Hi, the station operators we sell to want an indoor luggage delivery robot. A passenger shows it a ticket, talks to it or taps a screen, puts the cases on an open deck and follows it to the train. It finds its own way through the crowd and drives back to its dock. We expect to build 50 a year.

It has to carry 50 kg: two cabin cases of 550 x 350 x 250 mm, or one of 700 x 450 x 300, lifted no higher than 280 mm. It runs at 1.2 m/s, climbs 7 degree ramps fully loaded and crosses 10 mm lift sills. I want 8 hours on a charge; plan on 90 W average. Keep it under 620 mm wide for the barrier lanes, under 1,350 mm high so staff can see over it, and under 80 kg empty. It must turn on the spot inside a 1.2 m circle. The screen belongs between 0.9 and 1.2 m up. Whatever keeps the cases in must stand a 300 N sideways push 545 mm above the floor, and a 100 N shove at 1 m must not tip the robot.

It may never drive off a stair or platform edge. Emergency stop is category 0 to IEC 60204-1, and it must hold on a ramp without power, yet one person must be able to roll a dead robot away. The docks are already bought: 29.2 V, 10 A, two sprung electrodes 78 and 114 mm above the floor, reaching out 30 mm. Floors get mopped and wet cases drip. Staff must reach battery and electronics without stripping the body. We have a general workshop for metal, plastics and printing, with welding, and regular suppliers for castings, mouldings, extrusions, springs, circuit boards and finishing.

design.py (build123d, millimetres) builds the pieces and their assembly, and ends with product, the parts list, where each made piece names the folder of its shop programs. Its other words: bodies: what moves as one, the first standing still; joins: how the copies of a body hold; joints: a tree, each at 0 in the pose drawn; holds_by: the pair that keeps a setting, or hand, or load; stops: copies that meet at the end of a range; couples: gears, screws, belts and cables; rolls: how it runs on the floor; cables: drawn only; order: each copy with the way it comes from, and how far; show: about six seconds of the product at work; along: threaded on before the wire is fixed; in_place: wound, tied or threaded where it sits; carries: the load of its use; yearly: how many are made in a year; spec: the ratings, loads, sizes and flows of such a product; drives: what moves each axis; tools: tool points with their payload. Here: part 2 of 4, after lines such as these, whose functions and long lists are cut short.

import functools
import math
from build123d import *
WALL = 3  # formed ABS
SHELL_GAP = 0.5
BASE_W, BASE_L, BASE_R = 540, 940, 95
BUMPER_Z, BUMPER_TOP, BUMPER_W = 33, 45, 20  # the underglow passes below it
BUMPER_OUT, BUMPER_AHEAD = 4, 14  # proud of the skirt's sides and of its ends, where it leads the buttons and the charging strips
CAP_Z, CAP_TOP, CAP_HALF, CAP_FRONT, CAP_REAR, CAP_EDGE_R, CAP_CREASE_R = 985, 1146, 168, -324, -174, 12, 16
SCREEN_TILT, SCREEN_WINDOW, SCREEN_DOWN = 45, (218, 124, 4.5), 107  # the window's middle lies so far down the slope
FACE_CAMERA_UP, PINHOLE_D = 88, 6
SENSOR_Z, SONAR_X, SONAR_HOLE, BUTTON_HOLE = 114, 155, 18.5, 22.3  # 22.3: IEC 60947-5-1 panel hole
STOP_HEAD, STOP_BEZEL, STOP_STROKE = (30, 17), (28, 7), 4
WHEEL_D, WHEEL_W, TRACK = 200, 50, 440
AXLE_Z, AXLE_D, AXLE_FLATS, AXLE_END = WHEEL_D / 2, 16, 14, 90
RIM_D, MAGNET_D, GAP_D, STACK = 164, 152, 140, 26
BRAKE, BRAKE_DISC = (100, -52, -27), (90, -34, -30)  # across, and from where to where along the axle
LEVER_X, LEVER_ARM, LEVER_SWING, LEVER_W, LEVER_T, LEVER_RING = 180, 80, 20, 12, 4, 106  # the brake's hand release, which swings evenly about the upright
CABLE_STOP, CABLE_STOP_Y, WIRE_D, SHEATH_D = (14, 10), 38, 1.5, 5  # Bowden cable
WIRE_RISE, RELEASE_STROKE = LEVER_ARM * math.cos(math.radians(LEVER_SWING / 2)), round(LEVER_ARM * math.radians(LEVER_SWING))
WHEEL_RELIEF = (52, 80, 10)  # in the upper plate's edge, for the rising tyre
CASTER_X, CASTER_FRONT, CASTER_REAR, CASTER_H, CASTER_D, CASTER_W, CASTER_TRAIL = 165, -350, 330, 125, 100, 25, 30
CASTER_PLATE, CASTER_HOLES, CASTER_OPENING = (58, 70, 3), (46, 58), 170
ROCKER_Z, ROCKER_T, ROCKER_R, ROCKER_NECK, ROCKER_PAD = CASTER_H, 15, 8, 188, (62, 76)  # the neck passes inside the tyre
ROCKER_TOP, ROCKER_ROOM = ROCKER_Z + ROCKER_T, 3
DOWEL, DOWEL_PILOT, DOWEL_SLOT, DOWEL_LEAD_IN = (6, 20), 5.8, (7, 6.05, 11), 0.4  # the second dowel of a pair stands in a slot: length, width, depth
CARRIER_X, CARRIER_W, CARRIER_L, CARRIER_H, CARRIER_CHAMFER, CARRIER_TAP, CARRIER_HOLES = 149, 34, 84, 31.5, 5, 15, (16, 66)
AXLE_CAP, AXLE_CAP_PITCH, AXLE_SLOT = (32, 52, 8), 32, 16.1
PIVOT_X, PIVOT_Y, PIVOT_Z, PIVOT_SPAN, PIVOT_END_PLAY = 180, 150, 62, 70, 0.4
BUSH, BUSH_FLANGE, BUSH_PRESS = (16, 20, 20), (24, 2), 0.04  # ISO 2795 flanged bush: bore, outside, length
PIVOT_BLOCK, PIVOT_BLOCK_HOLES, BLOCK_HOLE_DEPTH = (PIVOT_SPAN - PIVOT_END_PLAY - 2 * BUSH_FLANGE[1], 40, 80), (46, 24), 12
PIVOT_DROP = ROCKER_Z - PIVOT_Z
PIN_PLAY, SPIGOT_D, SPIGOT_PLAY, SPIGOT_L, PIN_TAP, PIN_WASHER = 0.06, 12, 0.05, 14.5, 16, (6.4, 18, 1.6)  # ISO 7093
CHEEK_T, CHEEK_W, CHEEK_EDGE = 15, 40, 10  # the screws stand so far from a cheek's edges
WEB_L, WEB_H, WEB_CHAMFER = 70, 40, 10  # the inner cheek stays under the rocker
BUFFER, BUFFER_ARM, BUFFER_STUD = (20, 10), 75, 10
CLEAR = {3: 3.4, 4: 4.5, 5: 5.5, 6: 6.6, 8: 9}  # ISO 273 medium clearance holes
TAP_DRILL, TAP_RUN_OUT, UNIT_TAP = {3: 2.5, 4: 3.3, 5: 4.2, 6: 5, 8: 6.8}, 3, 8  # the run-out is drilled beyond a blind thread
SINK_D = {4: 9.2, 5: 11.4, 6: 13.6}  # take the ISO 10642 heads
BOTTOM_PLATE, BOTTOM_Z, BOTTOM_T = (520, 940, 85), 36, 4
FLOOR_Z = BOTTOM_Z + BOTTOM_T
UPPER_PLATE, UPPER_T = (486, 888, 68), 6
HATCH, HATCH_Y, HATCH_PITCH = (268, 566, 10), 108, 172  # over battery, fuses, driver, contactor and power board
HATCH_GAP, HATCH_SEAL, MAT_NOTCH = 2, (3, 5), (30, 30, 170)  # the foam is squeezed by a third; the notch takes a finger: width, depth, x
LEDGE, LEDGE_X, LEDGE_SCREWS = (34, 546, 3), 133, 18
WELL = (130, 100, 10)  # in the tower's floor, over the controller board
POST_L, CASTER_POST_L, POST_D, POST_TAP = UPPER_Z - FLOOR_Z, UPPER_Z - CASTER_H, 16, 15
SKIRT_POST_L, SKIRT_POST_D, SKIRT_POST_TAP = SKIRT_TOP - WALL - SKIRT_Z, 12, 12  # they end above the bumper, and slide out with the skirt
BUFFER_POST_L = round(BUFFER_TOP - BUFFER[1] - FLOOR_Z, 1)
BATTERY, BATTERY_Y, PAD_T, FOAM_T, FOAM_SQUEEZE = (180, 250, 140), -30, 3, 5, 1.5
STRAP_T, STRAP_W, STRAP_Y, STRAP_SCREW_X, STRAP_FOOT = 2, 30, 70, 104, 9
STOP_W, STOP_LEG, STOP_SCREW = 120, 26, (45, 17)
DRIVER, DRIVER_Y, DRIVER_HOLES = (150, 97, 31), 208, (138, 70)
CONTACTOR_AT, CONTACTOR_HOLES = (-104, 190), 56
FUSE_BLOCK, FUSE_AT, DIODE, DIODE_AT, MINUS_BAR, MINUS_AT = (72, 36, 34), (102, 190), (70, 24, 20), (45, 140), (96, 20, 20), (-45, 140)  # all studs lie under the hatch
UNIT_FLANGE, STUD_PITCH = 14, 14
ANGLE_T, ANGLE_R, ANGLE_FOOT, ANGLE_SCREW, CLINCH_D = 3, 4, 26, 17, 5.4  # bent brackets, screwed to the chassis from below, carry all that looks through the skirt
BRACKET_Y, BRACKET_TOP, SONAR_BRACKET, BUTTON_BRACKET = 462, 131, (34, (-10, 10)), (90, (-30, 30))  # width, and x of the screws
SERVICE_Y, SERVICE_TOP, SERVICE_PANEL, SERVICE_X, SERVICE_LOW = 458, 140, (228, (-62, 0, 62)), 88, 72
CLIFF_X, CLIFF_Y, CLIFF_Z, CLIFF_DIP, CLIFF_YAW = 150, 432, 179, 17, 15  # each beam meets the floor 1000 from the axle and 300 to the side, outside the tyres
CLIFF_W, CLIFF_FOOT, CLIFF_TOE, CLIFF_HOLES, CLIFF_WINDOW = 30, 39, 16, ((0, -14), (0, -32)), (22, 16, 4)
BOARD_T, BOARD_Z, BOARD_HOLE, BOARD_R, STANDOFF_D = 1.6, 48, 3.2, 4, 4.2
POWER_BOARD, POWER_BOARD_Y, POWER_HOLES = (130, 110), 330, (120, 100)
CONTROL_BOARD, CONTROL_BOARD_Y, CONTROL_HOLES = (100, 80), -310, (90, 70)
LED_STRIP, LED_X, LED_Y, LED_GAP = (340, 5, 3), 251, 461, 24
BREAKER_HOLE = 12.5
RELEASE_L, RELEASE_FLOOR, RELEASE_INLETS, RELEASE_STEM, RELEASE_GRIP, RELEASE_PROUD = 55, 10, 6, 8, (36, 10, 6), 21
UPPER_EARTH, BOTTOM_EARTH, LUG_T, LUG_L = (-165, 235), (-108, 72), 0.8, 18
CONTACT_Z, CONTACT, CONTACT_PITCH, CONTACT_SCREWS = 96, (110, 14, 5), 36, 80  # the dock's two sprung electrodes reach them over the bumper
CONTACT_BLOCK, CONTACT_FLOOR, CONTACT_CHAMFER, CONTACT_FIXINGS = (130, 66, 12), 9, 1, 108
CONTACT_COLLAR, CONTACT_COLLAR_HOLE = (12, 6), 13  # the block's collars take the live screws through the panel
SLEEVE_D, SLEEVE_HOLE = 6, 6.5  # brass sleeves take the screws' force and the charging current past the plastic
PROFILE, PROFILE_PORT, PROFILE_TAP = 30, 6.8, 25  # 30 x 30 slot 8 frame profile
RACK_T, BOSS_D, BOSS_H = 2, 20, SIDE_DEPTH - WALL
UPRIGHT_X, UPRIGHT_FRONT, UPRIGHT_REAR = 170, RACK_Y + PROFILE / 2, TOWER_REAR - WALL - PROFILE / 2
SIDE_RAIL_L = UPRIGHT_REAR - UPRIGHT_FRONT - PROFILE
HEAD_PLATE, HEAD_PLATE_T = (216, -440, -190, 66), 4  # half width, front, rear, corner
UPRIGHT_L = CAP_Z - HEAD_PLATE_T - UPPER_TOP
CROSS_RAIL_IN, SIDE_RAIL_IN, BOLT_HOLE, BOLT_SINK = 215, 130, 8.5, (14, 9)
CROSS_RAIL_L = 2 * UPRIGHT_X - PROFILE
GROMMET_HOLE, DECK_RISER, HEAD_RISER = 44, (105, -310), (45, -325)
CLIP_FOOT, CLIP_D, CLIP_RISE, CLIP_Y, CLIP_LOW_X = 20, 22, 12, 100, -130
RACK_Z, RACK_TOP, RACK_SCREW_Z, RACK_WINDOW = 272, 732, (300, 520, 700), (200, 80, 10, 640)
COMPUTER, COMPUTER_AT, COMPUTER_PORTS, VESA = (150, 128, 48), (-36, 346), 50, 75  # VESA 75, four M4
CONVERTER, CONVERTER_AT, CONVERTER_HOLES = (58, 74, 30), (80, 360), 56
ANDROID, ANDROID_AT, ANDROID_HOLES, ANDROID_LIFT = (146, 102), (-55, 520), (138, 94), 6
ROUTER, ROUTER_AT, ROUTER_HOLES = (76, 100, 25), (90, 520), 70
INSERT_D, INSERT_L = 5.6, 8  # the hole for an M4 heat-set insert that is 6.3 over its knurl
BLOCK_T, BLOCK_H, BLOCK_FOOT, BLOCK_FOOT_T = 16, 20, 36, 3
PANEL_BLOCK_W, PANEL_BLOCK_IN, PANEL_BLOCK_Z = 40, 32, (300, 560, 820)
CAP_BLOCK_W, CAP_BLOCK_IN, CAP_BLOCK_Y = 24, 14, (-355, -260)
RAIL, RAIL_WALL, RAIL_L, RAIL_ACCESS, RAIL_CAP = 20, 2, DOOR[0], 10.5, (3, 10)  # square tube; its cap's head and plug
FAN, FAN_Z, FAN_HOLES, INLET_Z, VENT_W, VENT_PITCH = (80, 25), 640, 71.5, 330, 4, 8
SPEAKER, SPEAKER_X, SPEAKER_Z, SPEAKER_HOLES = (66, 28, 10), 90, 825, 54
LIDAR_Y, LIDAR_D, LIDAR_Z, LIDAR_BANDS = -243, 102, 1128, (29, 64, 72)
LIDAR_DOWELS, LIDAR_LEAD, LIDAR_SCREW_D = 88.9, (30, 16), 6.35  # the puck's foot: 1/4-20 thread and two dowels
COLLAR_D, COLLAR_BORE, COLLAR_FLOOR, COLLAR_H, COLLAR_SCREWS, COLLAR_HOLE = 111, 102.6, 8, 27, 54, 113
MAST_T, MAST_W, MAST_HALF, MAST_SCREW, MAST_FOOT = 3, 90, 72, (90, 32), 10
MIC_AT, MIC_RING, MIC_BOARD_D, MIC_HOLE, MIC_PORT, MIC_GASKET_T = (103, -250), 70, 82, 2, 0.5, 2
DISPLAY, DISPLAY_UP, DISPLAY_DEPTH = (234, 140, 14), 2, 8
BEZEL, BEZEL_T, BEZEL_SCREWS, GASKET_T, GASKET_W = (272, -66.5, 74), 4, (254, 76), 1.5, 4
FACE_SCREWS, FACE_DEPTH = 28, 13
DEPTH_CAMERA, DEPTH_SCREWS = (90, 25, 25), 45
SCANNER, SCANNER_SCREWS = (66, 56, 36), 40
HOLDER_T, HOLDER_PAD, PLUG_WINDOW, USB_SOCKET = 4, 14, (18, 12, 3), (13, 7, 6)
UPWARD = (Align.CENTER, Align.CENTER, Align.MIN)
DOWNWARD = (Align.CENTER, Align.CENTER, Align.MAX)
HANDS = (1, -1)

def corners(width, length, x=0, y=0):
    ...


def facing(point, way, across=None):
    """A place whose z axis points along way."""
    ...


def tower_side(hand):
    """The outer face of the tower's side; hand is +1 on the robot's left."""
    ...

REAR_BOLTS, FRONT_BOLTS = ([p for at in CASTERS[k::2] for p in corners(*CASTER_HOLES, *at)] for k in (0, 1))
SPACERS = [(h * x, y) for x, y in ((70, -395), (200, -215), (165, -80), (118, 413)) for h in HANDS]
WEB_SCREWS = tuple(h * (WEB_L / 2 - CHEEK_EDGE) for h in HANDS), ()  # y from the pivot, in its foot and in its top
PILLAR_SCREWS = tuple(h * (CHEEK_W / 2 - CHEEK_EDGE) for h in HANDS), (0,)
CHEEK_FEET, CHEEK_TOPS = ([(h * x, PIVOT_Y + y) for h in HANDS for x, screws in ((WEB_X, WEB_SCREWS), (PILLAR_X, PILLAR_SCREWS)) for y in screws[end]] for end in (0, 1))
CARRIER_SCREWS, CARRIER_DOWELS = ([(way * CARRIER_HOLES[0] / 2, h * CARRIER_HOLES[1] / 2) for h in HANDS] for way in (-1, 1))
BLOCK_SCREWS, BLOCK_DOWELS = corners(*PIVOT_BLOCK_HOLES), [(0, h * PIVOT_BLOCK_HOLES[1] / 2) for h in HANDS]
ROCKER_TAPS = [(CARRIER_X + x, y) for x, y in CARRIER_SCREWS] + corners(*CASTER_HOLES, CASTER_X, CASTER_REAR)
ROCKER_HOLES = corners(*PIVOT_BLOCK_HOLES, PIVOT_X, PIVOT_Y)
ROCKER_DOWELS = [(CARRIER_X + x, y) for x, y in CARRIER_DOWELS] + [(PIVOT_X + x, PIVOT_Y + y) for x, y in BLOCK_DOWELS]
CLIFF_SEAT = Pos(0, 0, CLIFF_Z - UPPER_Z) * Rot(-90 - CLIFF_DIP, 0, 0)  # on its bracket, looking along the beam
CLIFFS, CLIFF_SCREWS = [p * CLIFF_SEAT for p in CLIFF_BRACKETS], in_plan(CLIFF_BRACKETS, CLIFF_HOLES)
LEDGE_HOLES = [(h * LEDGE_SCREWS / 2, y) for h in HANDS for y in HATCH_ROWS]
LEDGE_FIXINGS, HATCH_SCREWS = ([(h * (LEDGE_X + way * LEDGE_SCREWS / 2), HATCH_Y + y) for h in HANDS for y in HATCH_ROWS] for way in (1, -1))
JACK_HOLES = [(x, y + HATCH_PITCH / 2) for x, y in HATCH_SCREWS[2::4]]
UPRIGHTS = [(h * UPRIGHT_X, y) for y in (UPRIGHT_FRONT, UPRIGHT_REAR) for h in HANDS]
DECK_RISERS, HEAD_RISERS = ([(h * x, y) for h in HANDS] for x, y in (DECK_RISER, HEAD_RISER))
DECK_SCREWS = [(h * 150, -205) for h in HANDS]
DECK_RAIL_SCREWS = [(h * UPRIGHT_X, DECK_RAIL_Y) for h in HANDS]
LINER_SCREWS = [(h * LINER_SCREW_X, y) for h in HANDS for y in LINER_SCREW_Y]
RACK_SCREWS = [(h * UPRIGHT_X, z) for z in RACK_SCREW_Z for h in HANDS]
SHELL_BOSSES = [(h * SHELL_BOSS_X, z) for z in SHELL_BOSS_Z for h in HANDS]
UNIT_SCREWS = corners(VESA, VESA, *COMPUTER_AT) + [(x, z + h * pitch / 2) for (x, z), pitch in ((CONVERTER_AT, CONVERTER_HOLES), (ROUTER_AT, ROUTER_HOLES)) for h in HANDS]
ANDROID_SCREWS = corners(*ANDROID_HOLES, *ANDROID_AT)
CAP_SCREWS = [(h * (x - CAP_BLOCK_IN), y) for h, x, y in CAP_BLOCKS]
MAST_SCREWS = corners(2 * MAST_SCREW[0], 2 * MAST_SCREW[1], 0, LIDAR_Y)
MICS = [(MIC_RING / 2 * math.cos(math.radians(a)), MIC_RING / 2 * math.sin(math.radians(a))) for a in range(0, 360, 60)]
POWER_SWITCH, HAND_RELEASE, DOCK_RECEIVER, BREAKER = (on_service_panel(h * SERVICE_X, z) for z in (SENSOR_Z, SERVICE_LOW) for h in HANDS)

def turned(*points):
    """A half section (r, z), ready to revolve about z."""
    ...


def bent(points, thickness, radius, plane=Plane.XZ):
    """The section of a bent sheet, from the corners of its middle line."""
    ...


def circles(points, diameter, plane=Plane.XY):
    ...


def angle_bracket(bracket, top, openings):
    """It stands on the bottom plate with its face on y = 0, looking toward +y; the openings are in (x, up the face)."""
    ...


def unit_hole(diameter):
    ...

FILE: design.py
def service_openings():
    with BuildSketch() as openings:
        for place, diameter in ((POWER_SWITCH, BUTTON_HOLE), (HAND_RELEASE, BUTTON_HOLE), (DOCK_RECEIVER, SONAR_HOLE), (BREAKER, BREAKER_HOLE)):
            add(circles([(place.position.X, place.position.Z - FLOOR_Z)], diameter))
        add(circles(corners(CONTACT_SCREWS, CONTACT_PITCH, 0, CONTACT_Z - FLOOR_Z), CONTACT_COLLAR_HOLE))
        add(circles([(h * CONTACT_FIXINGS / 2, CONTACT_Z - FLOOR_Z) for h in HANDS], CLEAR[4]))
    return openings.sketch


def make_sonar_bracket():
    return angle_bracket(SONAR_BRACKET, BRACKET_TOP, unit_hole(SONAR_HOLE))


def make_button_bracket():
    return angle_bracket(BUTTON_BRACKET, BRACKET_TOP, unit_hole(BUTTON_HOLE))


def make_service_panel():
    return angle_bracket(SERVICE_PANEL, SERVICE_TOP, service_openings())


def cliff_line():
    """The middle line of a cliff sensor's bracket: a foot under the upper plate, and a leg square to the beam."""
    toe = (CLIFF_SEAT * Pos(0, CLIFF_TOE, -ANGLE_T / 2)).position
    knee = toe.Y + (-ANGLE_T / 2 - toe.Z) * math.tan(math.radians(CLIFF_DIP))
    return [(-CLIFF_FOOT, -ANGLE_T / 2), (knee, -ANGLE_T / 2), (toe.Y, toe.Z)]


def make_cliff_bracket():
    with BuildPart() as bracket:
        extrude(bent(cliff_line(), ANGLE_T, ANGLE_R, Plane.YZ), amount=CLIFF_W / 2, both=True)
        with Locations(CLIFF_SEAT):
            Hole(SONAR_HOLE / 2, ANGLE_T + 1)
        with Locations(*CLIFF_HOLES):
            Hole(CLEAR[4] / 2, ANGLE_T + 1)
    return bracket.part


def upper_outline():
    with BuildSketch() as outline:
        RectangleRounded(*UPPER_PLATE)
        with Locations((0, HATCH_Y)):
            RectangleRounded(*HATCH, mode=Mode.SUBTRACT)
        with Locations((0, CONTROL_BOARD_Y)):
            RectangleRounded(*WELL, mode=Mode.SUBTRACT)
        with GridLocations(UPPER_PLATE[0], 0, 2, 1):
            RectangleRounded(2 * WHEEL_RELIEF[0], *WHEEL_RELIEF[1:], mode=Mode.SUBTRACT)
        add(circles(UPRIGHTS, CLEAR[8]), mode=Mode.SUBTRACT)
        add(circles(DECK_RISERS, GROMMET_HOLE), mode=Mode.SUBTRACT)
    return outline.sketch


def make_upper_plate():
    with BuildPart() as plate:
        extrude(upper_outline(), amount=UPPER_T)
        with Locations(*[(x, y, UPPER_T) for x, y in SPACERS + CHEEK_TOPS + FRONT_BOLTS]):
            CounterSinkHole(CLEAR[6] / 2, SINK_D[6] / 2, counter_sink_angle=90)
        with Locations(*[(x, y, UPPER_T) for x, y in LEDGE_FIXINGS]):
            CounterSinkHole(CLEAR[5] / 2, SINK_D[5] / 2, counter_sink_angle=90)
        with Locations(*[(x, y, UPPER_T) for x, y in LINER_SCREWS + DECK_RAIL_SCREWS]):
            Hole(5 / 2)  # M5
        with Locations(*[(x, y, UPPER_T) for x, y in [*DECK_SCREWS, *CLIFF_SCREWS, UPPER_EARTH]]):
            Hole(4 / 2)  # M4
    return plate.part


def hatch_outline():
    width, length, corner = HATCH
    with BuildSketch() as outline:
        with Locations((0, HATCH_Y)):
            RectangleRounded(width - 2 * HATCH_GAP, length - 2 * HATCH_GAP, corner - HATCH_GAP)
    return outline.sketch


def make_deck_hatch():
    with BuildPart() as hatch:
        extrude(hatch_outline(), amount=UPPER_T)
        with Locations(*[(x, y, UPPER_T) for x, y in HATCH_SCREWS]):
            CounterSinkHole(CLEAR[5] / 2, SINK_D[5] / 2, counter_sink_angle=90)
        with Locations(*[(x, y, UPPER_T) for x, y in JACK_HOLES]):
            Hole(5 / 2)  # M5: the ledges close these holes, and two screws in them lift the hatch out of its seal
    return hatch.part


def ledge_outline():
    with BuildSketch() as outline:
        RectangleRounded(*LEDGE)
    return outline.sketch


def make_hatch_ledge():
    with BuildPart() as ledge:
        extrude(ledge_outline(), amount=UPPER_T)
        with Locations(*[(x, y, UPPER_T) for x, y in LEDGE_HOLES]):
            Hole(5 / 2)  # M5
    return ledge.part


def tapped_hole(size, depth, run_out=TAP_RUN_OUT):
    """A blind tapped hole from z = 0 downward, with the drill's point."""
    core = TAP_DRILL[size] / 2
    with BuildPart() as hole:
        revolve(turned((0, 0), (size / 2, 0), (size / 2, -depth), (core, -depth), (core, -depth - run_out), (0, -depth - run_out - 0.6 * core)))
    return hole.part


def post(diameter, length, size, depth):
    with BuildPart() as bar:
        Cylinder(diameter / 2, length, align=UPWARD)
        chamfer(bar.edges().filter_by(GeomType.CIRCLE), 0.5)
        with Locations(Pos(0, 0, length), Rot(180, 0, 0)):
            add(tapped_hole(size, depth), mode=Mode.SUBTRACT)
    return bar.part


def make_spacer_post():
    return post(POST_D, POST_L, 6, POST_TAP)


def make_caster_post():
    """Four hang each front caster from the upper plate, between the tower's uprights."""
    return post(POST_D, CASTER_POST_L, 6, POST_TAP)


def make_skirt_post():
    return post(SKIRT_POST_D, SKIRT_POST_L, 5, SKIRT_POST_TAP)


def make_buffer_post():
    return post(POST_D, BUFFER_POST_L, 6, POST_TAP)


def rocker_outline():
    """The left rocker in plan: narrow beside the brake, wide between the cheeks, and a pad for the caster. Turned over, it is the right one."""
    tail_in, tail_out, brake = CARRIER_X - CARRIER_W / 2, CARRIER_X + CARRIER_W / 2, BRAKE[0] / 2 + 2 * ROCKER_ROOM
    hub_in, hub_out = (PIVOT_X + way * (PIVOT_SPAN / 2 - ROCKER_ROOM) for way in (-1, 1))
    hub_rear, hub_front = (PIVOT_Y + way * (PIVOT_BLOCK[1] / 2 + 2 * ROCKER_ROOM) for way in (1, -1))
    (pad_out, pad_rear), (_, pad_front), (pad_in, _), _ = corners(*ROCKER_PAD, CASTER_X, CASTER_REAR)
    with BuildSketch() as outline:
        Polygon((tail_out, -CARRIER_L / 2), (tail_out, brake), (ROCKER_NECK, brake + ROCKER_NECK - tail_out), (ROCKER_NECK, hub_front), (hub_out, hub_front), (hub_out, hub_rear),
                (pad_out, hub_rear + hub_out - pad_out), (pad_out, pad_rear), (pad_in, pad_rear), (pad_in, pad_front), (hub_in, pad_front + pad_in - hub_in), (hub_in, hub_front),
                (tail_in, hub_front + tail_in - hub_in), (tail_in, -CARRIER_L / 2), align=None)
        fillet(outline.vertices(), ROCKER_R)
    return outline.sketch


def make_rocker():
    with BuildPart() as rocker:
        extrude(rocker_outline(), amount=ROCKER_T)
        with Locations(*ROCKER_TAPS):
            Hole(6 / 2)  # M6
        with Locations(*ROCKER_HOLES):
            Hole(CLEAR[6] / 2)
        with Locations(*ROCKER_DOWELS):
            Hole(DOWEL[0] / 2)  # reamed H7
    return rocker.part


def dowel_slot():
    with BuildSketch() as slot:
        SlotOverall(*DOWEL_SLOT[:2], rotation=90)
    return slot.sketch


def dowel_seats(pair, height):
    """A reamed hole that places a piece on the rocker and a slot that clocks it, from its foot at z = 0 upward."""
    with BuildPart() as seats:
        with BuildSketch():
            with Locations(pair[0]):
                Circle(DOWEL[0] / 2)  # H7
            with Locations(pair[1]):
                Circle(DOWEL_PILOT / 2)
        extrude(amount=height)
        extrude(Pos(*pair[1]) * dowel_slot(), amount=DOWEL_SLOT[2])
    return seats.part


def dowel_mouths(foot, pair):
    return [edge for wire in foot.inner_wires() if any((wire.center() - Vector(*at, foot.center().Z)).length < DOWEL[0] for at in pair) for edge in wire.edges()]


def make_pivot_block():
    """Drawn foot down, the bore along x; it hangs foot up under the rocker."""
    length, pilot = PIVOT_BLOCK[0], DOWEL_PILOT / 2
    drilled = BLOCK_HOLE_DEPTH + TAP_RUN_OUT
    with BuildPart() as block:
        Box(*PIVOT_BLOCK, align=UPWARD)
        with Locations(*[facing((h * length / 2, 0, PIVOT_DROP), (h, 0, 0)) for h in HANDS]):
            CounterSinkHole(BUSH[1] / 2, BUSH[1] / 2 + 0.5, counter_sink_angle=90)  # reamed H7
        with Locations(*[Pos(x, y) * Rot(180, 0, 0) for x, y in BLOCK_SCREWS]):
            add(tapped_hole(6, BLOCK_HOLE_DEPTH), mode=Mode.SUBTRACT)
        pilot_hole = revolved((0, 0), (pilot, 0), (pilot, drilled), (0, drilled + 0.6 * pilot))
        with Locations(*BLOCK_DOWELS):
            add(pilot_hole, mode=Mode.SUBTRACT)
        add(dowel_seats(BLOCK_DOWELS, BLOCK_HOLE_DEPTH), mode=Mode.SUBTRACT)
        chamfer(dowel_mouths(block.faces().sort_by(Axis.Z)[0], BLOCK_DOWELS), DOWEL_LEAD_IN)
    return block.part


PIN_L = PIVOT_SPAN + 2 * SPIGOT_L


def make_pivot_pin():
    """Ground where the bushes run; a screw at each end draws its shoulder against a cheek."""
    run, spigot, shoulder, end = (BUSH[0] - PIN_PLAY) / 2, (SPIGOT_D - SPIGOT_PLAY) / 2, PIVOT_SPAN / 2, PIN_L / 2
    half = [(run, shoulder - 0.5), (run - 0.5, shoulder), (spigot, shoulder), (spigot, end - 0.8), (spigot - 0.8, end), (0, end)]
    with BuildPart() as pin:
        revolve(turned(*[(r, -z) for r, z in reversed(half)], *half))
        with Locations(Pos(0, 0, end), Pos(0, 0, -end) * Rot(180, 0, 0)):
            add(tapped_hole(6, PIN_TAP), mode=Mode.SUBTRACT)
    return pin.part


CHEEK_BORE = (PIVOT_Z - FLOOR_Z, 0)


def pillar_outline(spare=0):
    """A cheek is drawn lying: x runs up from its foot, y rearward from the pivot. What bears on a plate is milled, and has spare before."""
    with BuildSketch() as outline:
        with Locations((POST_L / 2, 0)):
            Rectangle(POST_L + 2 * spare, CHEEK_W)
    return outline.sketch


def web_outline(spare=0):
    with BuildSketch() as outline:
        with Locations((WEB_H, 0)):
            Rectangle(WEB_H + spare, WEB_L, align=(Align.MAX, Align.CENTER))
        chamfer(outline.vertices().group_by(Axis.X)[-1], WEB_CHAMFER)
    return outline.sketch


def cheek_taps(screws):
    """Places in a cheek's foot and top, looking out."""
    return [facing((x, y, CHEEK_T / 2), (way, 0, 0)) for x, way, row in zip((0, POST_L), (-1, 1), screws) for y in row]


def cheek(outline, screws):
    """One of the two plates that hold a rocker's pin; the outer one also ties the chassis plates together."""
    with BuildPart() as plate:
        extrude(outline, amount=CHEEK_T)
        with Locations(Pos(*CHEEK_BORE, CHEEK_T), Pos(*CHEEK_BORE, 0) * Rot(180, 0, 0)):
            CounterSinkHole(SPIGOT_D / 2, SPIGOT_D / 2 + 0.3, counter_sink_angle=90)  # reamed H7
        with Locations(*cheek_taps(screws)):
            add(tapped_hole(6, POST_TAP), mode=Mode.SUBTRACT)
    return plate.part


def make_pivot_web():
    return cheek(web_outline(), WEB_SCREWS)


def make_pivot_pillar():
    return cheek(pillar_outline(), PILLAR_SCREWS)


AXLE_SEAT = ROCKER_Z - AXLE_Z - AXLE_FLATS / 2


def carrier_outline():
    with BuildSketch() as outline:
        Rectangle(CARRIER_W, CARRIER_L)
        chamfer(outline.vertices(), CARRIER_CHAMFER)
    return outline.sketch


def make_wheel_carrier():
    """Drawn slot up; it is fitted slot down under the rocker, its screws inboard, on the axle's upper flat."""
    with BuildPart() as carrier:
        extrude(carrier_outline(), amount=CARRIER_H)
        with Locations((0, 0, AXLE_SEAT)):
            Box(CARRIER_W, AXLE_SLOT, CARRIER_H, align=UPWARD, mode=Mode.SUBTRACT)
        with Locations(*CARRIER_SCREWS):
            Hole(CLEAR[6] / 2)
        add(dowel_seats(CARRIER_DOWELS, CARRIER_H), mode=Mode.SUBTRACT)
        chamfer(dowel_mouths(carrier.faces().sort_by(Axis.Z)[0], CARRIER_DOWELS), DOWEL_LEAD_IN)
        with Locations(*[(0, h * AXLE_CAP_PITCH / 2, CARRIER_H) for h in HANDS]):
            add(tapped_hole(6, CARRIER_TAP), mode=Mode.SUBTRACT)
    return carrier.part


def axle_cap_outline():
    with BuildSketch() as outline:
        RectangleRounded(*AXLE_CAP[:2], 4)
        with GridLocations(0, AXLE_CAP_PITCH, 1, 2):
            Circle(CLEAR[6] / 2, mode=Mode.SUBTRACT)
    return outline.sketch


def make_axle_cap():
    """Bears on the axle's lower flat, half a millimetre clear of the carrier, so that its screws really squeeze."""
    with BuildPart() as cap:
        extrude(axle_cap_outline(), amount=AXLE_CAP[2])
    return cap.part


def pad_outline():
    with BuildSketch() as outline:
        RectangleRounded(BATTERY[0] - 10, BATTERY[1] - 30, 8)
    return outline.sketch


def make_battery_pad():
    with BuildPart() as pad:
        extrude(pad_outline(), amount=PAD_T)
    return pad.part


def foam_outline():
    with BuildSketch() as outline:
        RectangleRounded(BATTERY[0] - 10, STRAP_W, 3)
    return outline.sketch


def make_strap_pad():
    with BuildPart() as pad:
        extrude(foam_outline(), amount=FOAM_T)
    return pad.part


def hat_line(half, rise, toe, thickness):
    return [(-toe, thickness / 2), (-half, thickness / 2), (-half, rise), (half, rise), (half, thickness / 2), (toe, thickness / 2)]


FOAM_Z = PAD_T + BATTERY[2] - FOAM_SQUEEZE
STRAP_LINE = hat_line(BATTERY[0] / 2 + 0.5 + STRAP_T / 2, FOAM_Z + FOAM_T + STRAP_T / 2, STRAP_SCREW_X + STRAP_FOOT, STRAP_T)
STOP_LINE = [(STOP_LEG, STRAP_T / 2), (0.5 + STRAP_T / 2, STRAP_T / 2), (0.5 + STRAP_T / 2, STOP_LEG)]


def make_battery_strap():
    with BuildPart() as strap:
        extrude(bent(STRAP_LINE, STRAP_T, STRAP_T), amount=STRAP_W / 2, both=True)
        with GridLocations(2 * STRAP_SCREW_X, 0, 2, 1):
            Hole(CLEAR[4] / 2)
    return strap.part


def make_battery_stop():
    with BuildPart() as stop:
        extrude(bent(STOP_LINE, STRAP_T, STRAP_T), amount=STOP_W / 2, both=True)
        with Locations(*[(STOP_SCREW[1], h * STOP_SCREW[0]) for h in HANDS]):
            Hole(CLEAR[4] / 2)
    return stop.part


def make_charging_strip():
    length, width, height = CONTACT
    with BuildPart() as strip:
        with BuildSketch():
            SlotOverall(length, width)
        extrude(amount=height)
        chamfer(strip.edges().group_by(Axis.Z)[-1], CONTACT_CHAMFER)
        with Locations(*[(h * CONTACT_SCREWS / 2, 0, height) for h in HANDS]):
            CounterSinkHole(CLEAR[4] / 2, SINK_D[4] / 2, counter_sink_angle=90)
    return strip.part


def make_contact_block():
    with BuildPart() as block:
        with BuildSketch():
            RectangleRounded(*CONTACT_BLOCK[:2], 14)
        extrude(amount=CONTACT_BLOCK[2])
        fillet(block.edges().group_by(Axis.Z)[-1], 2)
        with BuildSketch(Plane.XY.offset(CONTACT_FLOOR)):
            with GridLocations(0, CONTACT_PITCH, 1, 2):
                SlotOverall(CONTACT[0] + 0.6, CONTACT[1] + 0.6)
        extrude(amount=CONTACT_BLOCK[2], mode=Mode.SUBTRACT)
        with GridLocations(CONTACT_SCREWS, CONTACT_PITCH, 2, 2):
            Cylinder(CONTACT_COLLAR[0] / 2, CONTACT_COLLAR[1], align=DOWNWARD)
            Hole(SLEEVE_HOLE / 2)
        with GridLocations(CONTACT_FIXINGS, 0, 2, 1):
            Hole(INSERT_D / 2, INSERT_L + 2)
    return block.part


# ---------------------------------------------------------------- tower frame
def profile_corners():
    """Outline of the 30 x 30 profile with four 8 mm slots."""
    half = PROFILE / 2
    slot = [(4.1, half), (4.1, half - 2.2), (8.25, half - 2.2), (8.25, half - 4.5), (4.3, half - 9)]
    side = [(half - 1, half), *slot, *[(-x, y) for x, y in reversed(slot)], (1 - half, half)]
    return [(x * c - y * s, x * s + y * c) for c, s in ((1, 0), (0, 1), (-1, 0), (0, -1)) for x, y in side]


@functools.cache
def frame_profile(length):
    with BuildPart() as bar:
        with BuildSketch():
            Polygon(*profile_corners(), align=None)
            Circle(PROFILE_PORT / 2, mode=Mode.SUBTRACT)
        extrude(amount=length)
        with Locations((0, 0, 0), (0, 0, length)):
            Hole(8 / 2, PROFILE_TAP)  # M8 in both ends of the core
    return bar.part


def make_upright():
    """The rails' bolts come in from +x and +y; turned over, it serves the other hand."""
    with BuildPart() as upright:
        add(frame_profile(UPRIGHT_L))
        for way, inward in (((1, 0, 0), CROSS_RAIL_IN), ((0, 1, 0), SIDE_RAIL_IN)):
            with Locations(*[facing(Vector(way) * PROFILE / 2 + Vector(0, 0, z), way) for z in (inward, UPRIGHT_L - inward)]):
                CounterBoreHole(BOLT_HOLE / 2, BOLT_SINK[0] / 2, BOLT_SINK[1], PROFILE)
    return upright.part


def make_cross_rail():
    return frame_profile(CROSS_RAIL_L)


def make_side_rail():
    return frame_profile(SIDE_RAIL_L)


def rack_outline():
    """The electronics plate in (x, z)."""
    with BuildSketch() as outline:
        with Locations((0, (RACK_Z + RACK_TOP) / 2)):
            RectangleRounded(2 * UPRIGHT_X + PROFILE, RACK_TOP - RACK_Z, 6)
        with Locations((0, RACK_WINDOW[3])):
            RectangleRounded(*RACK_WINDOW[:3], mode=Mode.SUBTRACT)
        add(circles(RACK_SCREWS + SHELL_BOSSES, CLEAR[5]), mode=Mode.SUBTRACT)
        add(circles(UNIT_SCREWS, CLEAR[4]), mode=Mode.SUBTRACT)
    return outline.sketch


def make_electronics_plate():
    with BuildPart() as plate:
        extrude(rack_outline(), amount=RACK_T)
        with Locations(*ANDROID_SCREWS):
            Hole(STANDOFF_D / 2)
    return plate.part


def head_outline():
    half, front, rear, corner = HEAD_PLATE
    with BuildSketch() as outline:
        with Locations((0, (front + rear) / 2)):
            Rectangle(2 * half, rear - front)
        fillet(outline.vertices().group_by(Axis.Y)[0], corner)
        fillet(outline.vertices().group_by(Axis.Y)[-1], 6)
        add(circles(UPRIGHTS, CLEAR[8]), mode=Mode.SUBTRACT)
        add(circles(CAP_SCREWS, CLEAR[5]), mode=Mode.SUBTRACT)
        add(circles(HEAD_RISERS, GROMMET_HOLE), mode=Mode.SUBTRACT)
    return outline.sketch


def make_head_plate():
    with BuildPart() as plate:
        extrude(head_outline(), amount=HEAD_PLATE_T)
        with Locations(*MAST_SCREWS):
            Hole(4 / 2)  # M4
    return plate.part


# ---------------------------------------------------------------- head and shell fittings
MAST_H = LIDAR_Z - COLLAR_FLOOR - CAP_Z
MAST_LINE = hat_line(MAST_HALF, MAST_H - MAST_T / 2, MAST_SCREW[0] + MAST_FOOT, MAST_T)


def mast_openings():
    with BuildSketch() as openings:
        Circle(7)
        add(circles(corners(COLLAR_SCREWS, COLLAR_SCREWS), CLEAR[4]))
        add(circles([(0, -LIDAR_LEAD[0])], LIDAR_LEAD[1]))
    return openings.sketch


def make_lidar_bracket():
    with BuildPart() as bracket:
        extrude(bent(MAST_LINE, MAST_T, MAST_T), amount=MAST_W / 2, both=True)
        extrude(mast_openings(), amount=MAST_H, mode=Mode.SUBTRACT)
        with GridLocations(2 * MAST_SCREW[0], 2 * MAST_SCREW[1], 2, 2):
            Hole(CLEAR[4] / 2)
    return bracket.part


def make_lidar_collar():
    outer, bore = COLLAR_D / 2, COLLAR_BORE / 2
    with BuildPart() as collar:
        revolve(turned((CLEAR[6] / 2, 0), (outer - 0.5, 0), (outer, 0.5), (outer, COLLAR_H - 1), (outer - 1, COLLAR_H), (bore + 0.5, COLLAR_H), (bore, COLLAR_H - 0.5),
                       (bore, COLLAR_FLOOR), (CLEAR[6] / 2, COLLAR_FLOOR)))
        with GridLocations(COLLAR_SCREWS, COLLAR_SCREWS, 2, 2):
            Hole(4 / 2)  # M4
        with GridLocations(LIDAR_DOWELS, 0, 2, 1):
            Hole(4 / 2)  # reamed H7
        with Locations((0, -LIDAR_LEAD[0])):
            Hole(LIDAR_LEAD[1] / 2)
    return collar.part

def make_screen_bezel():
    """Bonded under the head's slope, on a plug through both windows; it frames the display and carries it and the face camera."""
    width, low, high = BEZEL
    cheek, back = width / 2 - DISPLAY[0] / 2 - 1, DISPLAY_DEPTH + DISPLAY[2]
    with BuildPart() as bezel:
        with BuildSketch(Plane.XY.offset(-WALL)):
            with Locations((0, (low + high) / 2)):
                RectangleRounded(width, high - low, 6)
            with Locations((0, FACE_CAMERA_UP - 4)):
                RectangleRounded(FACE_SCREWS + 16, 26, 4)
            RectangleRounded(*SCREEN_WINDOW, mode=Mode.SUBTRACT)
        extrude(amount=-BEZEL_T)
        with BuildSketch(Plane.XY.offset(-WALL)):
            with GridLocations(width - cheek, 0, 2, 1):
                RectangleRounded(cheek, BEZEL_SCREWS[1] + 20, 3)
        extrude(amount=WALL - back)
        with BuildSketch(Plane.XY.offset(-WALL)):
            with Locations((0, FACE_CAMERA_UP)):
                SlotOverall(FACE_SCREWS + 12, 14)
        extrude(amount=WALL - FACE_DEPTH)
        with Locations(*[(x, y, -back) for x, y in corners(*BEZEL_SCREWS)]):
            Hole(INSERT_D / 2, INSERT_L + 2)
        with Locations((0, FACE_CAMERA_UP)):
            Hole(8.6 / 2)
            with GridLocations(FACE_SCREWS, 0, 2, 1):
                Hole(2.3 / 2)
    return bezel.part


def gasket_outline():
    width, height, corner = SCREEN_WINDOW
    with BuildSketch() as outline:
        RectangleRounded(width + 2 * GASKET_W, height + 2 * GASKET_W, corner + GASKET_W)
        RectangleRounded(width, height, corner, mode=Mode.SUBTRACT)
    return outline.sketch


def make_screen_gasket():
    with BuildPart() as gasket:
        extrude(gasket_outline(), amount=GASKET_T)
    return gasket.part


def screen_bracket_outline():
    with BuildSketch() as outline:
        RectangleRounded(BEZEL[0] - 2, BEZEL_SCREWS[1] + 24, 8)
        add(circles(corners(*BEZEL_SCREWS) + corners(VESA, VESA, 0, DISPLAY_UP), CLEAR[4]), mode=Mode.SUBTRACT)
        with GridLocations(160, 0, 2, 1):
            RectangleRounded(54, 56, 8, mode=Mode.SUBTRACT)
    return outline.sketch


def make_screen_bracket():
    with BuildPart() as bracket:
        extrude(screen_bracket_outline(), amount=RACK_T)
    return bracket.part


def mic_gasket_outline():
    with BuildSketch() as outline:
        Circle(MIC_BOARD_D / 2)
        Circle(MIC_RING / 2 - 8, mode=Mode.SUBTRACT)
        add(circles(MICS, MIC_HOLE + 2), mode=Mode.SUBTRACT)
    return outline.sketch


def make_microphone_gasket():
    with BuildPart() as gasket:
        extrude(mic_gasket_outline(), amount=MIC_GASKET_T)
    return gasket.part


def holder(unit, screws):
    """A stirrup, bonded behind the fascia, that takes a unit by the two M3 holes in its back; the USB plug goes in between them."""
    width, height, depth = unit
    half = width / 2 + 0.5
    with BuildPart() as stirrup:
        with BuildSketch(Plane.XZ):
            side = [(half, depth), (half, 0), (half + HOLDER_PAD, 0), (half + HOLDER_PAD, HOLDER_T), (half + HOLDER_T, HOLDER_T), (half + HOLDER_T, depth + HOLDER_T)]
            Polygon(*side, *[(-x, z) for x, z in reversed(side)], align=None)
        extrude(amount=(height + PLUG_WINDOW[1]) / 2, both=True)
        fillet([e for e in stirrup.edges().filter_by(Axis.Y) if abs(abs(e.center().X) - half - HOLDER_T) < 0.01], 2.5)
        with GridLocations(screws, 0, 2, 1):
            Hole(CLEAR[3] / 2)
        with BuildSketch(Plane.XY.offset(depth)):
            RectangleRounded(*PLUG_WINDOW)
        extrude(amount=HOLDER_T, mode=Mode.SUBTRACT)
    return stirrup.part


def make_camera_holder():
    return holder(DEPTH_CAMERA, DEPTH_SCREWS)


def make_scanner_holder():
    return holder(SCANNER, SCANNER_SCREWS)


def make_shell_boss():
    """Its wide foot at z = BOSS_H is bonded to a shell."""
    with BuildPart() as boss:
        revolve(turned((INSERT_D / 2, 0), (BOSS_D / 2 - 3, 0), (BOSS_D / 2 - 3, BOSS_H - 6), (BOSS_D / 2, BOSS_H - 3), (BOSS_D / 2, BOSS_H), (0, BOSS_H), (0, INSERT_L + 2), (INSERT_D / 2, INSERT_L + 2)))
    return boss.part


def bonded_block(width, foot_y, foot_z):
    """A block on a wide foot, whose face through the origin leans and opens as the tower's left side does."""
    with BuildPart() as block:
        with BuildSketch(Plane.XZ):
            RectangleRounded(2 * width, BLOCK_H, 2)
        extrude(amount=BLOCK_T / 2, both=True)
        with BuildSketch(Plane.YZ.offset(-BLOCK_FOOT_T - 1)):
            with Locations((foot_y, foot_z)):
                RectangleRounded(BLOCK_FOOT, BLOCK_FOOT - 2 * foot_z, 2)
        extrude(amount=BLOCK_T)
        split(bisect_by=Plane((0, 0, 0), z_dir=tower_side(1).z_dir), keep=Keep.BOTTOM)
    return block.part


@functools.cache
def make_left_panel_block():
    with BuildPart() as block:
        add(bonded_block(PANEL_BLOCK_W, (BLOCK_T - BLOCK_FOOT) / 2, 0))
        with Locations(facing((-PANEL_BLOCK_IN, 0, 0), (0, 1, 0))):
            Hole(INSERT_D / 2)
    return block.part


def make_right_panel_block():
    with BuildPart() as block:
        mirror(make_left_panel_block(), about=Plane.YZ)
    return block.part


@functools.cache
def make_left_cap_block():
    with BuildPart() as block:
        add(bonded_block(CAP_BLOCK_W, 0, (BLOCK_FOOT - BLOCK_H) / 4))
        with Locations((-CAP_BLOCK_IN, 0, 0)):
            Hole(INSERT_D / 2)
    return block.part


def make_right_cap_block():
    with BuildPart() as block:
        mirror(make_left_cap_block(), about=Plane.YZ)
    return block.part


# ---------------------------------------------------------------- circuit boards
def bare_board(size, holes):
    with BuildPart() as board:
        with BuildSketch():
            RectangleRounded(*size, BOARD_R)
            add(circles(corners(*holes), BOARD_HOLE), mode=Mode.SUBTRACT)
        extrude(amount=BOARD_T)
    return board.part


def make_power_board():
    return bare_board(POWER_BOARD, POWER_HOLES)


def make_controller_board():
    return bare_board(CONTROL_BOARD, CONTROL_HOLES)


def make_microphone_board():
    with BuildPart() as board:
        Cylinder(MIC_BOARD_D / 2, BOARD_T, align=UPWARD)
        with Locations(*MICS):
            Hole(MIC_PORT / 2)
    return board.part


# ---------------------------------------------------------------- bought: hub motor, about its axle, +z outward
def revolved(*points):
    with BuildPart() as part:
        revolve(turned(*points))
    return part.part


def ring(bore, diameter, z0, z1):
    return revolved((bore / 2, z0), (diameter / 2, z0), (diameter / 2, z1), (bore / 2, z1))


def make_hub_axle():
    with BuildPart() as axle:
        revolve(turned((4.5, -AXLE_END), (AXLE_D / 2 - 0.8, -AXLE_END), (AXLE_D / 2, 0.8 - AXLE_END), (AXLE_D / 2, -30), (8.5, -30), (8.5, -15), (11, -15), (11, 14), (6, 14), (6, 22), (0, 22), (0, -8), (4.5, -8)))
        with Locations(*[(h * (AXLE_FLATS / 2 + 2), 0, BRAKE[1] - 1) for h in HANDS]):
            Box(4, AXLE_D, AXLE_END, align=DOWNWARD, mode=Mode.SUBTRACT)
    return axle.part


@functools.cache
def make_hub_stator():
    with BuildPart() as stator:
        revolve(turned((11, -10), (17, -10), (17, -2), (46, -2), (46, -STACK / 2), (GAP_D / 2 - 0.6, -STACK / 2), (GAP_D / 2 - 0.6, STACK / 2), (46, STACK / 2), (46, 2), (17, 2), (17, 10), (11, 10)))
        with PolarLocations(62, 27):
            Box(18, 7, STACK, mode=Mode.SUBTRACT)
        with PolarLocations(31, 6):
            Hole(8)
    return stator.part


def make_hub_winding():
    with BuildPart() as winding:
        add(ring(108, 134, -STACK / 2 - 4, STACK / 2 + 4))
        add(make_hub_stator(), mode=Mode.SUBTRACT)
    return winding.part


def make_hub_encoder():
    return ring(22, 56, -13.5, -10)


def make_hub_magnets():
    return ring(GAP_D, MAGNET_D, -STACK / 2 - 1, STACK / 2 + 1)


def make_hub_shell():
    rim, seat = RIM_D / 2, MAGNET_D / 2
    with BuildPart() as shell:
        revolve(turned((seat, -20), (rim, -20), (rim, 22), (rim - 4, 24), (60, 24), (30, 26), (0, 26), (0, 23), (12, 23), (12, 22), (14, 22), (14, 14), (19, 14), (21, 21), (seat, 20)))
    return shell.part


def make_hub_cover():
    with BuildPart() as cover:
        revolve(turned((13, BRAKE_DISC[1]), (24, BRAKE_DISC[1]), (24, -26), (26, -24), (RIM_D / 2, -24), (RIM_D / 2, -20), (23, -20), (22, -15), (17.5, -15), (17.5, -25), (13, -25)))
        with Locations((0, 0, -24)):
            with PolarLocations(RIM_D / 2 - 4, 6):
                Cylinder(3.5, 2.5, align=DOWNWARD)
    return cover.part


def make_hub_brake():
    """Coil, springs, armature and counter plate are one body on the axle, round the disc"""
    (across, back, front), (disc, low, high) = BRAKE, BRAKE_DISC
    return revolved((AXLE_D / 2, back), (across / 2 - 1, back), (across / 2, back + 1), (across / 2, front), (27, front), (27, high), (disc / 2 + 1, high), (disc / 2 + 1, low),
                    (27, low), (27, low - 1), (AXLE_D / 2, low - 1))


def make_brake_lever():
    """Its ring turns on the brake's body, about x, and lifts the armature by ball ramps; the brake's springs turn it back."""
    with BuildPart() as lever:
        with BuildSketch(Plane.YZ):
            Circle(LEVER_RING / 2)
            with Locations((0, LEVER_ARM / 2)):
                SlotCenterToCenter(LEVER_ARM, LEVER_W, rotation=90)
            Circle(BRAKE[0] / 2 + 0.05, mode=Mode.SUBTRACT)
            with Locations((0, LEVER_ARM)):
                Circle(3, mode=Mode.SUBTRACT)  # for the wire's nipple
        extrude(amount=LEVER_T / 2, both=True)
    return lever.part


def make_brake_cable_stop():
    """A lug of the brake's body, astride the lever's ring; the Bowden cable's sheath seats in it."""
    width, length = CABLE_STOP
    with BuildPart() as stop:
        with Locations((0, CABLE_STOP_Y, 0)):
            Box(width, length, round(WIRE_RISE) + 6, align=UPWARD)
        with Locations(facing((0, 0, 0), (1, 0, 0))):
            Hole(BRAKE[0] / 2)
            Cylinder(LEVER_RING / 2 + 0.2, LEVER_T + 0.2, mode=Mode.SUBTRACT)
        with Locations(facing((0, CABLE_STOP_Y + length / 2, WIRE_RISE), (0, 1, 0))):
            CounterBoreHole(WIRE_D, SHEATH_D / 2 + 0.25, length / 2)
    return stop.part


def make_hub_brake_disc():
    return ring(48, *BRAKE_DISC)


def make_tyre():
    half = WHEEL_W / 2
    with BuildPart() as tyre:
        with BuildSketch(Plane.XZ) as section:
            with Locations((RIM_D / 2, 0)):
                Rectangle((WHEEL_D - RIM_D) / 2, WHEEL_W, align=(Align.MIN, Align.CENTER))
            fillet(section.vertices().group_by(Axis.X)[-1], 8)
            with Locations(*[(WHEEL_D / 2, h * half / 3) for h in HANDS]):
                Circle(1.5, mode=Mode.SUBTRACT)
        revolve()
    return tyre.part


# ---------------------------------------------------------------- bought: casters and lidar
def make_caster_plate():
    with BuildPart() as plate:
        with BuildSketch(Plane.XY.offset(CASTER_H)):
            RectangleRounded(*CASTER_PLATE[:2], 6)
            add(circles(corners(*CASTER_HOLES), CLEAR[6]), mode=Mode.SUBTRACT)
        extrude(amount=-CASTER_PLATE[2])
        add(ring(12.1, 46, CASTER_H - 9, CASTER_H - CASTER_PLATE[2]))
    return plate.part


def make_caster_fork():
    crown, axle, cheek = CASTER_H - 9, (CASTER_TRAIL, CASTER_D / 2), CASTER_W / 2 + 0.5
    with BuildPart() as fork:
        revolve(turned((0, crown - 9), (23, crown - 9), (23, crown), (6, crown), (6, crown + 5), (0, crown + 5)))
        for hand in HANDS:
            with BuildSketch(Plane.YZ.offset(hand * cheek)):
                Polygon((-16, crown - 6), (axle[0] - 9, axle[1] - 4), (axle[0] + 10, axle[1]), (16, crown - 6), align=None)
                with Locations(axle):
                    Circle(10.5)
            extrude(amount=hand * 2.5, dir=(1, 0, 0))
        with Locations(facing((0, *axle), (1, 0, 0))):
            Cylinder(4, 2 * cheek + 5)
            with Locations((0, 0, cheek + 3.25), (0, 0, -cheek - 3.25)):
                Cylinder(6.5, 1.5)  # the axle's rivet heads
    return fork.part


def make_caster_wheel():
    with BuildPart() as wheel:
        Cylinder(CASTER_D / 2, CASTER_W)
        fillet(wheel.edges().filter_by(GeomType.CIRCLE), 5)
        Hole(8.1 / 2)
        for hand in HANDS:
            add(ring(22, CASTER_D - 20, hand * (CASTER_W / 2 - 5), hand * CASTER_W / 2), mode=Mode.SUBTRACT)
    return wheel.part


def make_lidar_base():
    outer, top = LIDAR_D / 2, LIDAR_BANDS[0]
    with BuildPart() as base:
        revolve(turned((0, 10), (LIDAR_SCREW_D / 2, 10), (LIDAR_SCREW_D / 2, 0), (outer - 1, 0), (outer, 1), (outer, top), (outer - 4, top), (outer - 4, 12), (9, 12), (9, 15), (6, 15), (6, 39), (0, 39)))
        with GridLocations(LIDAR_DOWELS, 0, 2, 1):
            Hole(4.1 / 2, 5.5)
        with Locations((0, -LIDAR_LEAD[0])):
            Cylinder(6, 6, align=DOWNWARD)  # socket
    return base.part


def make_lidar_window():
    return ring(LIDAR_D - 6, LIDAR_D - 1, *LIDAR_BANDS[:2])


def make_lidar_cap():
    outer, (_, low, top) = LIDAR_D / 2, LIDAR_BANDS
    with BuildPart() as cap:
        revolve(turned((0, top), (outer, top), (outer, low), (outer - 4, low), (outer - 4, top - 3), (0, top - 3)))
        fillet(cap.edges().group_by(Axis.Z)[-1], 2.5)
    return cap.part


def make_lidar_stator():
    with BuildPart() as stator:
        add(ring(12, 40, 15, 23))
        with PolarLocations(17, 12):
            Box(8, 3, 60, mode=Mode.SUBTRACT)
    return stator.part


def make_lidar_rotor():
    return revolved((20.5, 15), (25, 15), (25, 25), (43, 25), (43, 28), (14, 28), (14, 38), (10.5, 38), (10.5, 25), (20.5, 25))


def make_lidar_optics():
    """The lens frame, cut flat at the back for the two laser boards."""
    with BuildPart() as frame:
        add(revolved((14, 28), (43, 28), (43, 62), (0, 62), (0, 41), (14, 41)))
        split(bisect_by=Plane.XZ.offset(30), keep=Keep.BOTTOM)
        split(bisect_by=Plane.XZ.offset(-22), keep=Keep.TOP)
        with Locations(*[facing((h * 15, -30, 46), (0, -1, 0)) for h in HANDS]):
            Cylinder(12, 4, align=UPWARD)  # sending and receiving lens
    return frame.part


def make_lidar_laser_board():
    with BuildPart() as board:
        with Locations((0, 22, 30)):
            Box(26, BOARD_T, 30, align=(Align.CENTER, Align.MIN, Align.MIN))
            with Locations((0, BOARD_T, 4)):
                with GridLocations(6, 0, 4, 1):
                    Box(1.2, 10, 22, align=(Align.CENTER, Align.MIN, Align.MIN))
    return board.part


# ---------------------------------------------------------------- bought: electrics, each on its mounting face at z = 0
def case(size, corner, taps=(), thread=4, sockets=()):
    """A unit's case with tapped holes in its back, and sockets (x, y, z, width, length, height) let into it."""
    with BuildPart() as unit:
        with BuildSketch():
            RectangleRounded(*size[:2], corner)
        extrude(amount=size[2])
        for x, y in taps:
            with Locations((x, y)):
                Hole(thread / 2, UNIT_TAP)
        for socket in sockets:
            with Locations(socket[:3]):
                Box(*socket[3:], mode=Mode.SUBTRACT)
    return unit.part


pair_across = lambda pitch: [(h * pitch / 2, 0) for h in HANDS]
pair_along = lambda pitch: [(0, h * pitch / 2) for h in HANDS]


def make_battery():
    with BuildPart() as battery:
        Box(*BATTERY, align=UPWARD)
        fillet(battery.edges(), 5)
        with Locations((-40, BATTERY[1] / 2, 100), (40, BATTERY[1] / 2, 100)):
            Box(22, 20, 12)  # keyed sockets: load, charge
        with Locations((-40, -BATTERY[1] / 2, 100)):
            Box(12, 20, 10)  # data socket
    return battery.part


def make_motor_driver():
    width, length, height = DRIVER
    with BuildPart() as driver:
        Box(width, length, 3, align=UPWARD)
        Box(width - 28, length, height, align=UPWARD)
        with Locations((0, 0, height)):
            with GridLocations(10, 0, 11, 1):
                Box(5, length - 36, 8, mode=Mode.SUBTRACT)
        with GridLocations(*DRIVER_HOLES, 2, 2):
            Hole(CLEAR[4] / 2)
    return driver.part


def make_contactor():
    with BuildPart() as contactor:
        with BuildSketch():
            SlotOverall(CONTACTOR_HOLES + 14, 24)
        extrude(amount=3)
        Cylinder(20, 50, align=UPWARD)
        with GridLocations(18, 0, 2, 1):
            Cylinder(4, 60, align=UPWARD)
        with GridLocations(CONTACTOR_HOLES, 0, 2, 1):
            Hole(CLEAR[4] / 2)
    return contactor.part


def flanged_unit(size, studs):
    """A case between two screw flanges, with its terminal studs on top."""
    length, width, height = size
    with BuildPart() as unit:
        add(case((length, width, 3), 4))
        add(case((length - 2 * UNIT_FLANGE, width, height - 4), 2))
        with Locations(*studs):
            Cylinder(3, height, align=UPWARD)
        with GridLocations(length - UNIT_FLANGE, 0, 2, 1):
            Hole(CLEAR[4] / 2)
    return unit.part


FUSE_STUDS, DIODE_STUDS, MINUS_STUDS = corners(2 * STUD_PITCH, 1.5 * STUD_PITCH), pair_across(2 * STUD_PITCH), [((k - 2) * STUD_PITCH, 0) for k in range(5)]


def make_fuse_block():
    return flanged_unit(FUSE_BLOCK, FUSE_STUDS)


def make_charge_diode():
    return flanged_unit(DIODE, DIODE_STUDS)


def make_minus_bar():
    return flanged_unit(MINUS_BAR, MINUS_STUDS)


def make_computer():
    width, height, depth = COMPUTER
    with BuildPart() as computer:
        add(case(COMPUTER, 5, corners(VESA, VESA), sockets=[(x, -COMPUTER_PORTS, depth, 15, 12, 6) for x in (-50, -25, 0, 25, 50)]))
        with Locations((0, 16, depth)):
            with GridLocations(10, 0, 13, 1):
                Box(5, height - 30, 14, mode=Mode.SUBTRACT)
    return computer.part


def make_android_board():
    with BuildPart() as board:
        add(bare_board(ANDROID, ANDROID_HOLES))
        with Locations((0, 0, BOARD_T)):
            Box(44, 44, 14, align=UPWARD)  # heat sink
            with GridLocations(22, ANDROID[1] - 16, 5, 2):
                Box(15, 16, 13, align=UPWARD)  # sockets
    return board.part


def make_display():
    return case(DISPLAY, 4, corners(VESA, VESA))


def make_converter():
    return case(CONVERTER, 3, pair_along(CONVERTER_HOLES), sockets=[(0, y, CONVERTER[2], 14, 10, 6) for y in (-20, 20)])


def make_router():
    return case(ROUTER, 4, pair_along(ROUTER_HOLES), sockets=[(0, y, ROUTER[2], 16, 13, 6) for y in (-36, -12, 12, 36)])


def make_face_camera():
    with BuildPart() as camera:
        Box(FACE_SCREWS + 10, 14, 3, align=DOWNWARD)
        Cylinder(4, FACE_DEPTH - WALL - 0.5, align=UPWARD)
        with GridLocations(FACE_SCREWS, 0, 2, 1):
            Hole(3.2 / 2)
    return camera.part


def make_depth_camera():
    with BuildPart() as camera:
        add(case(DEPTH_CAMERA, 10, pair_across(DEPTH_SCREWS), 3, [(0, 0, USB_SOCKET[2] / 2, *USB_SOCKET)]))
        with Locations(*[(x, 0, DEPTH_CAMERA[2]) for x in (-28, 0, 28)]):
            Hole(5.5, 2)  # lenses
    return camera.part


def make_ticket_scanner():
    with BuildPart() as scanner:
        add(case(SCANNER, 4, pair_across(SCANNER_SCREWS), 3, [(0, 0, USB_SOCKET[2] / 2, *USB_SOCKET)]))
        with Locations((-17, 6, SCANNER[2])):
            Hole(4, 8)  # lens
    return scanner.part


def make_fan():
    size, depth = FAN
    with BuildPart() as fan:
        add(case((size, size, depth), 4))
        with GridLocations(FAN_HOLES, FAN_HOLES, 2, 2):
            Hole(CLEAR[4] / 2)
        Hole(size / 2 - 2)
        Cylinder(15, depth - 2, align=UPWARD)
        with Locations((0, 0, depth / 2)):
            with PolarLocations(26, 7):
                Box(26, 1.5, 18, rotation=(50, 0, 0))
    return fan.part


def make_speaker():
    size, depth, frame = SPEAKER
    with BuildPart() as speaker:
        add(case((size, size, frame), 6))
        with GridLocations(SPEAKER_HOLES, SPEAKER_HOLES, 2, 2):
            Hole(CLEAR[4] / 2)
        revolve(turned((0, frame), (30, frame), (20, 18), (20, depth), (0, depth)))
        revolve(turned((0, 0), (28, 0), (9, 9), (0, 6)), mode=Mode.SUBTRACT)
    return speaker.part


def barrel_sensor(head):
    rim, proud = head[0] / 2, head[1]
    return revolved((0, -30), (9, -30), (9, 0), (rim, 0), (rim, proud - 1.5), (rim - 1.5, proud), (8, proud), (8, proud - 0.6), (0, proud - 0.6))


def make_stop_button():
    rim, proud = STOP_BEZEL[0] / 2, STOP_BEZEL[1]
    return revolved((0, -36), (10, -36), (10, -16), (11, -16), (11, 0), (rim, 0), (rim, proud - 1), (rim - 1, proud), (6, proud), (6, -2), (0, -2))


def make_stop_head():
    (across, proud), neck = STOP_HEAD, STOP_BEZEL[1] + STOP_STROKE
    with BuildPart() as head:
        revolve(turned((0, -2), (6, -2), (6, neck), (across / 2, neck), (across / 2, proud), (0, proud)))
        fillet(head.edges().group_by(Axis.Z)[-1], 4)
    return head.part


def make_release_control():
    bore, floor = RELEASE_STEM / 2 + 0.05, RELEASE_FLOOR - RELEASE_L
    with BuildPart() as control:
        revolve(turned((0, -RELEASE_L), (10, -RELEASE_L), (10, -16), (11, -16), (11, 0), (13, 0), (13, 1), (12, 2), (bore, 2), (bore, floor), (0, floor)))
        with GridLocations(RELEASE_INLETS, 0, 2, 1):
            Hole(WIRE_D / 2 + 0.15)
    return control.part


def make_release_handle():
    length, width, height = RELEASE_GRIP
    with BuildPart() as handle:
        with BuildSketch(Plane.XY.offset(RELEASE_PROUD)):
            SlotOverall(length, width)
        extrude(amount=-height)
        fillet(handle.edges().group_by(Axis.Z)[-1], 2)
        with BuildSketch(Plane.XY.offset(RELEASE_FLOOR - RELEASE_L)):
            Circle(RELEASE_STEM / 2)
        extrude(amount=RELEASE_L - RELEASE_FLOOR + RELEASE_PROUD - height)
    return handle.part


def make_power_switch():
    return revolved((0, -36), (10, -36), (10, -16), (11, -16), (11, 0), (13, 0), (13, 1.5), (12, 2.5), (8, 2.5), (8, 3.5), (0, 3.5))


def make_breaker():
    with BuildPart() as breaker:
        with Locations((0, 0, -ANGLE_T)):
            Box(30, 16, 34, align=DOWNWARD)
            Cylinder(6, 11, align=UPWARD)
            Cylinder(3.5, 15, align=UPWARD)
    return breaker.part


def make_bumper():
    """Half of the rubber switch edge; its slot is bonded over the bottom plate's rim."""
    # The hollow profile with its contact strips is drawn solid
    width, length, corner = BASE_W + 2 * BUMPER_OUT, BASE_L + 2 * BUMPER_AHEAD, BASE_R + BUMPER_OUT
    with BuildPart() as bumper:
        with BuildSketch(Plane.XY.offset(BUMPER_Z)):
            RectangleRounded(width, length, corner)
        extrude(amount=BUMPER_TOP - BUMPER_Z)
        fillet(bumper.edges().group_by(Axis.Z)[0], 6)
        with BuildSketch():
            RectangleRounded(width - 2 * BUMPER_W, length - 2 * BUMPER_W, corner - BUMPER_W)
        extrude(amount=BUMPER_TOP, mode=Mode.SUBTRACT)
        with BuildSketch(Plane.XY.offset(BOTTOM_Z)):
            RectangleRounded(*BOTTOM_PLATE)
        extrude(amount=BOTTOM_T, mode=Mode.SUBTRACT)
        split(bisect_by=Plane.XZ.offset(-SHELL_GAP), keep=Keep.BOTTOM)
    return bumper.part


def make_led_strip():
    with BuildPart() as strip:
        Box(*LED_STRIP, align=DOWNWARD)
        fillet(strip.edges().filter_by(Axis.X).group_by(Axis.Z)[0], 1.5)
    return strip.part


def make_hatch_seal():
    """Drawn as thick as it is free."""
    thickness, height = HATCH_SEAL
    with BuildPart() as seal:
        with BuildSketch():
            add(hatch_outline())
            offset(amount=thickness)
            add(hatch_outline(), mode=Mode.SUBTRACT)
        extrude(amount=height)
    return seal.part


def make_rail_cap():
    head, plug = RAIL_CAP
    bore = RAIL - 2 * RAIL_WALL + 0.04  # its ribs press in the tube, and are drawn as one face
    with BuildPart() as cap:
        add(case((RAIL, RAIL, head), RAIL_WALL))
        fillet(cap.edges().group_by(Axis.Z)[-1], 1.5)
        Box(bore, bore, plug, align=DOWNWARD)
        Box(bore - 4, bore - 4, plug, align=DOWNWARD, mode=Mode.SUBTRACT)
    return cap.part


def make_pivot_bush():
    (bore, outside, length), (flange, flange_t) = BUSH, BUSH_FLANGE
    seat, end = (outside + BUSH_PRESS) / 2, flange_t - length
    return revolved((bore / 2 + 0.3, flange_t), (flange / 2, flange_t), (flange / 2, 0), (seat, 0), (seat, end + 0.5), (seat - 0.5, end), (bore / 2, end), (bore / 2, flange_t - 0.3))


def make_buffer():
    across, height = BUFFER
    return revolved((0, -BUFFER_STUD), (6 / 2, -BUFFER_STUD), (6 / 2, 0), (across / 2, 0), (across / 2, height), (0, height))


def make_cable_clip():
    """The bundle runs through it along y."""
    with BuildPart() as clip:
        Box(CLIP_FOOT, CLIP_FOOT, 2, align=UPWARD)
        with Locations(facing((0, 0, CLIP_RISE), (0, 1, 0))):
            Cylinder(CLIP_D / 2, 8)
            Hole(CLIP_D / 2 - 1.5)
    return clip.part
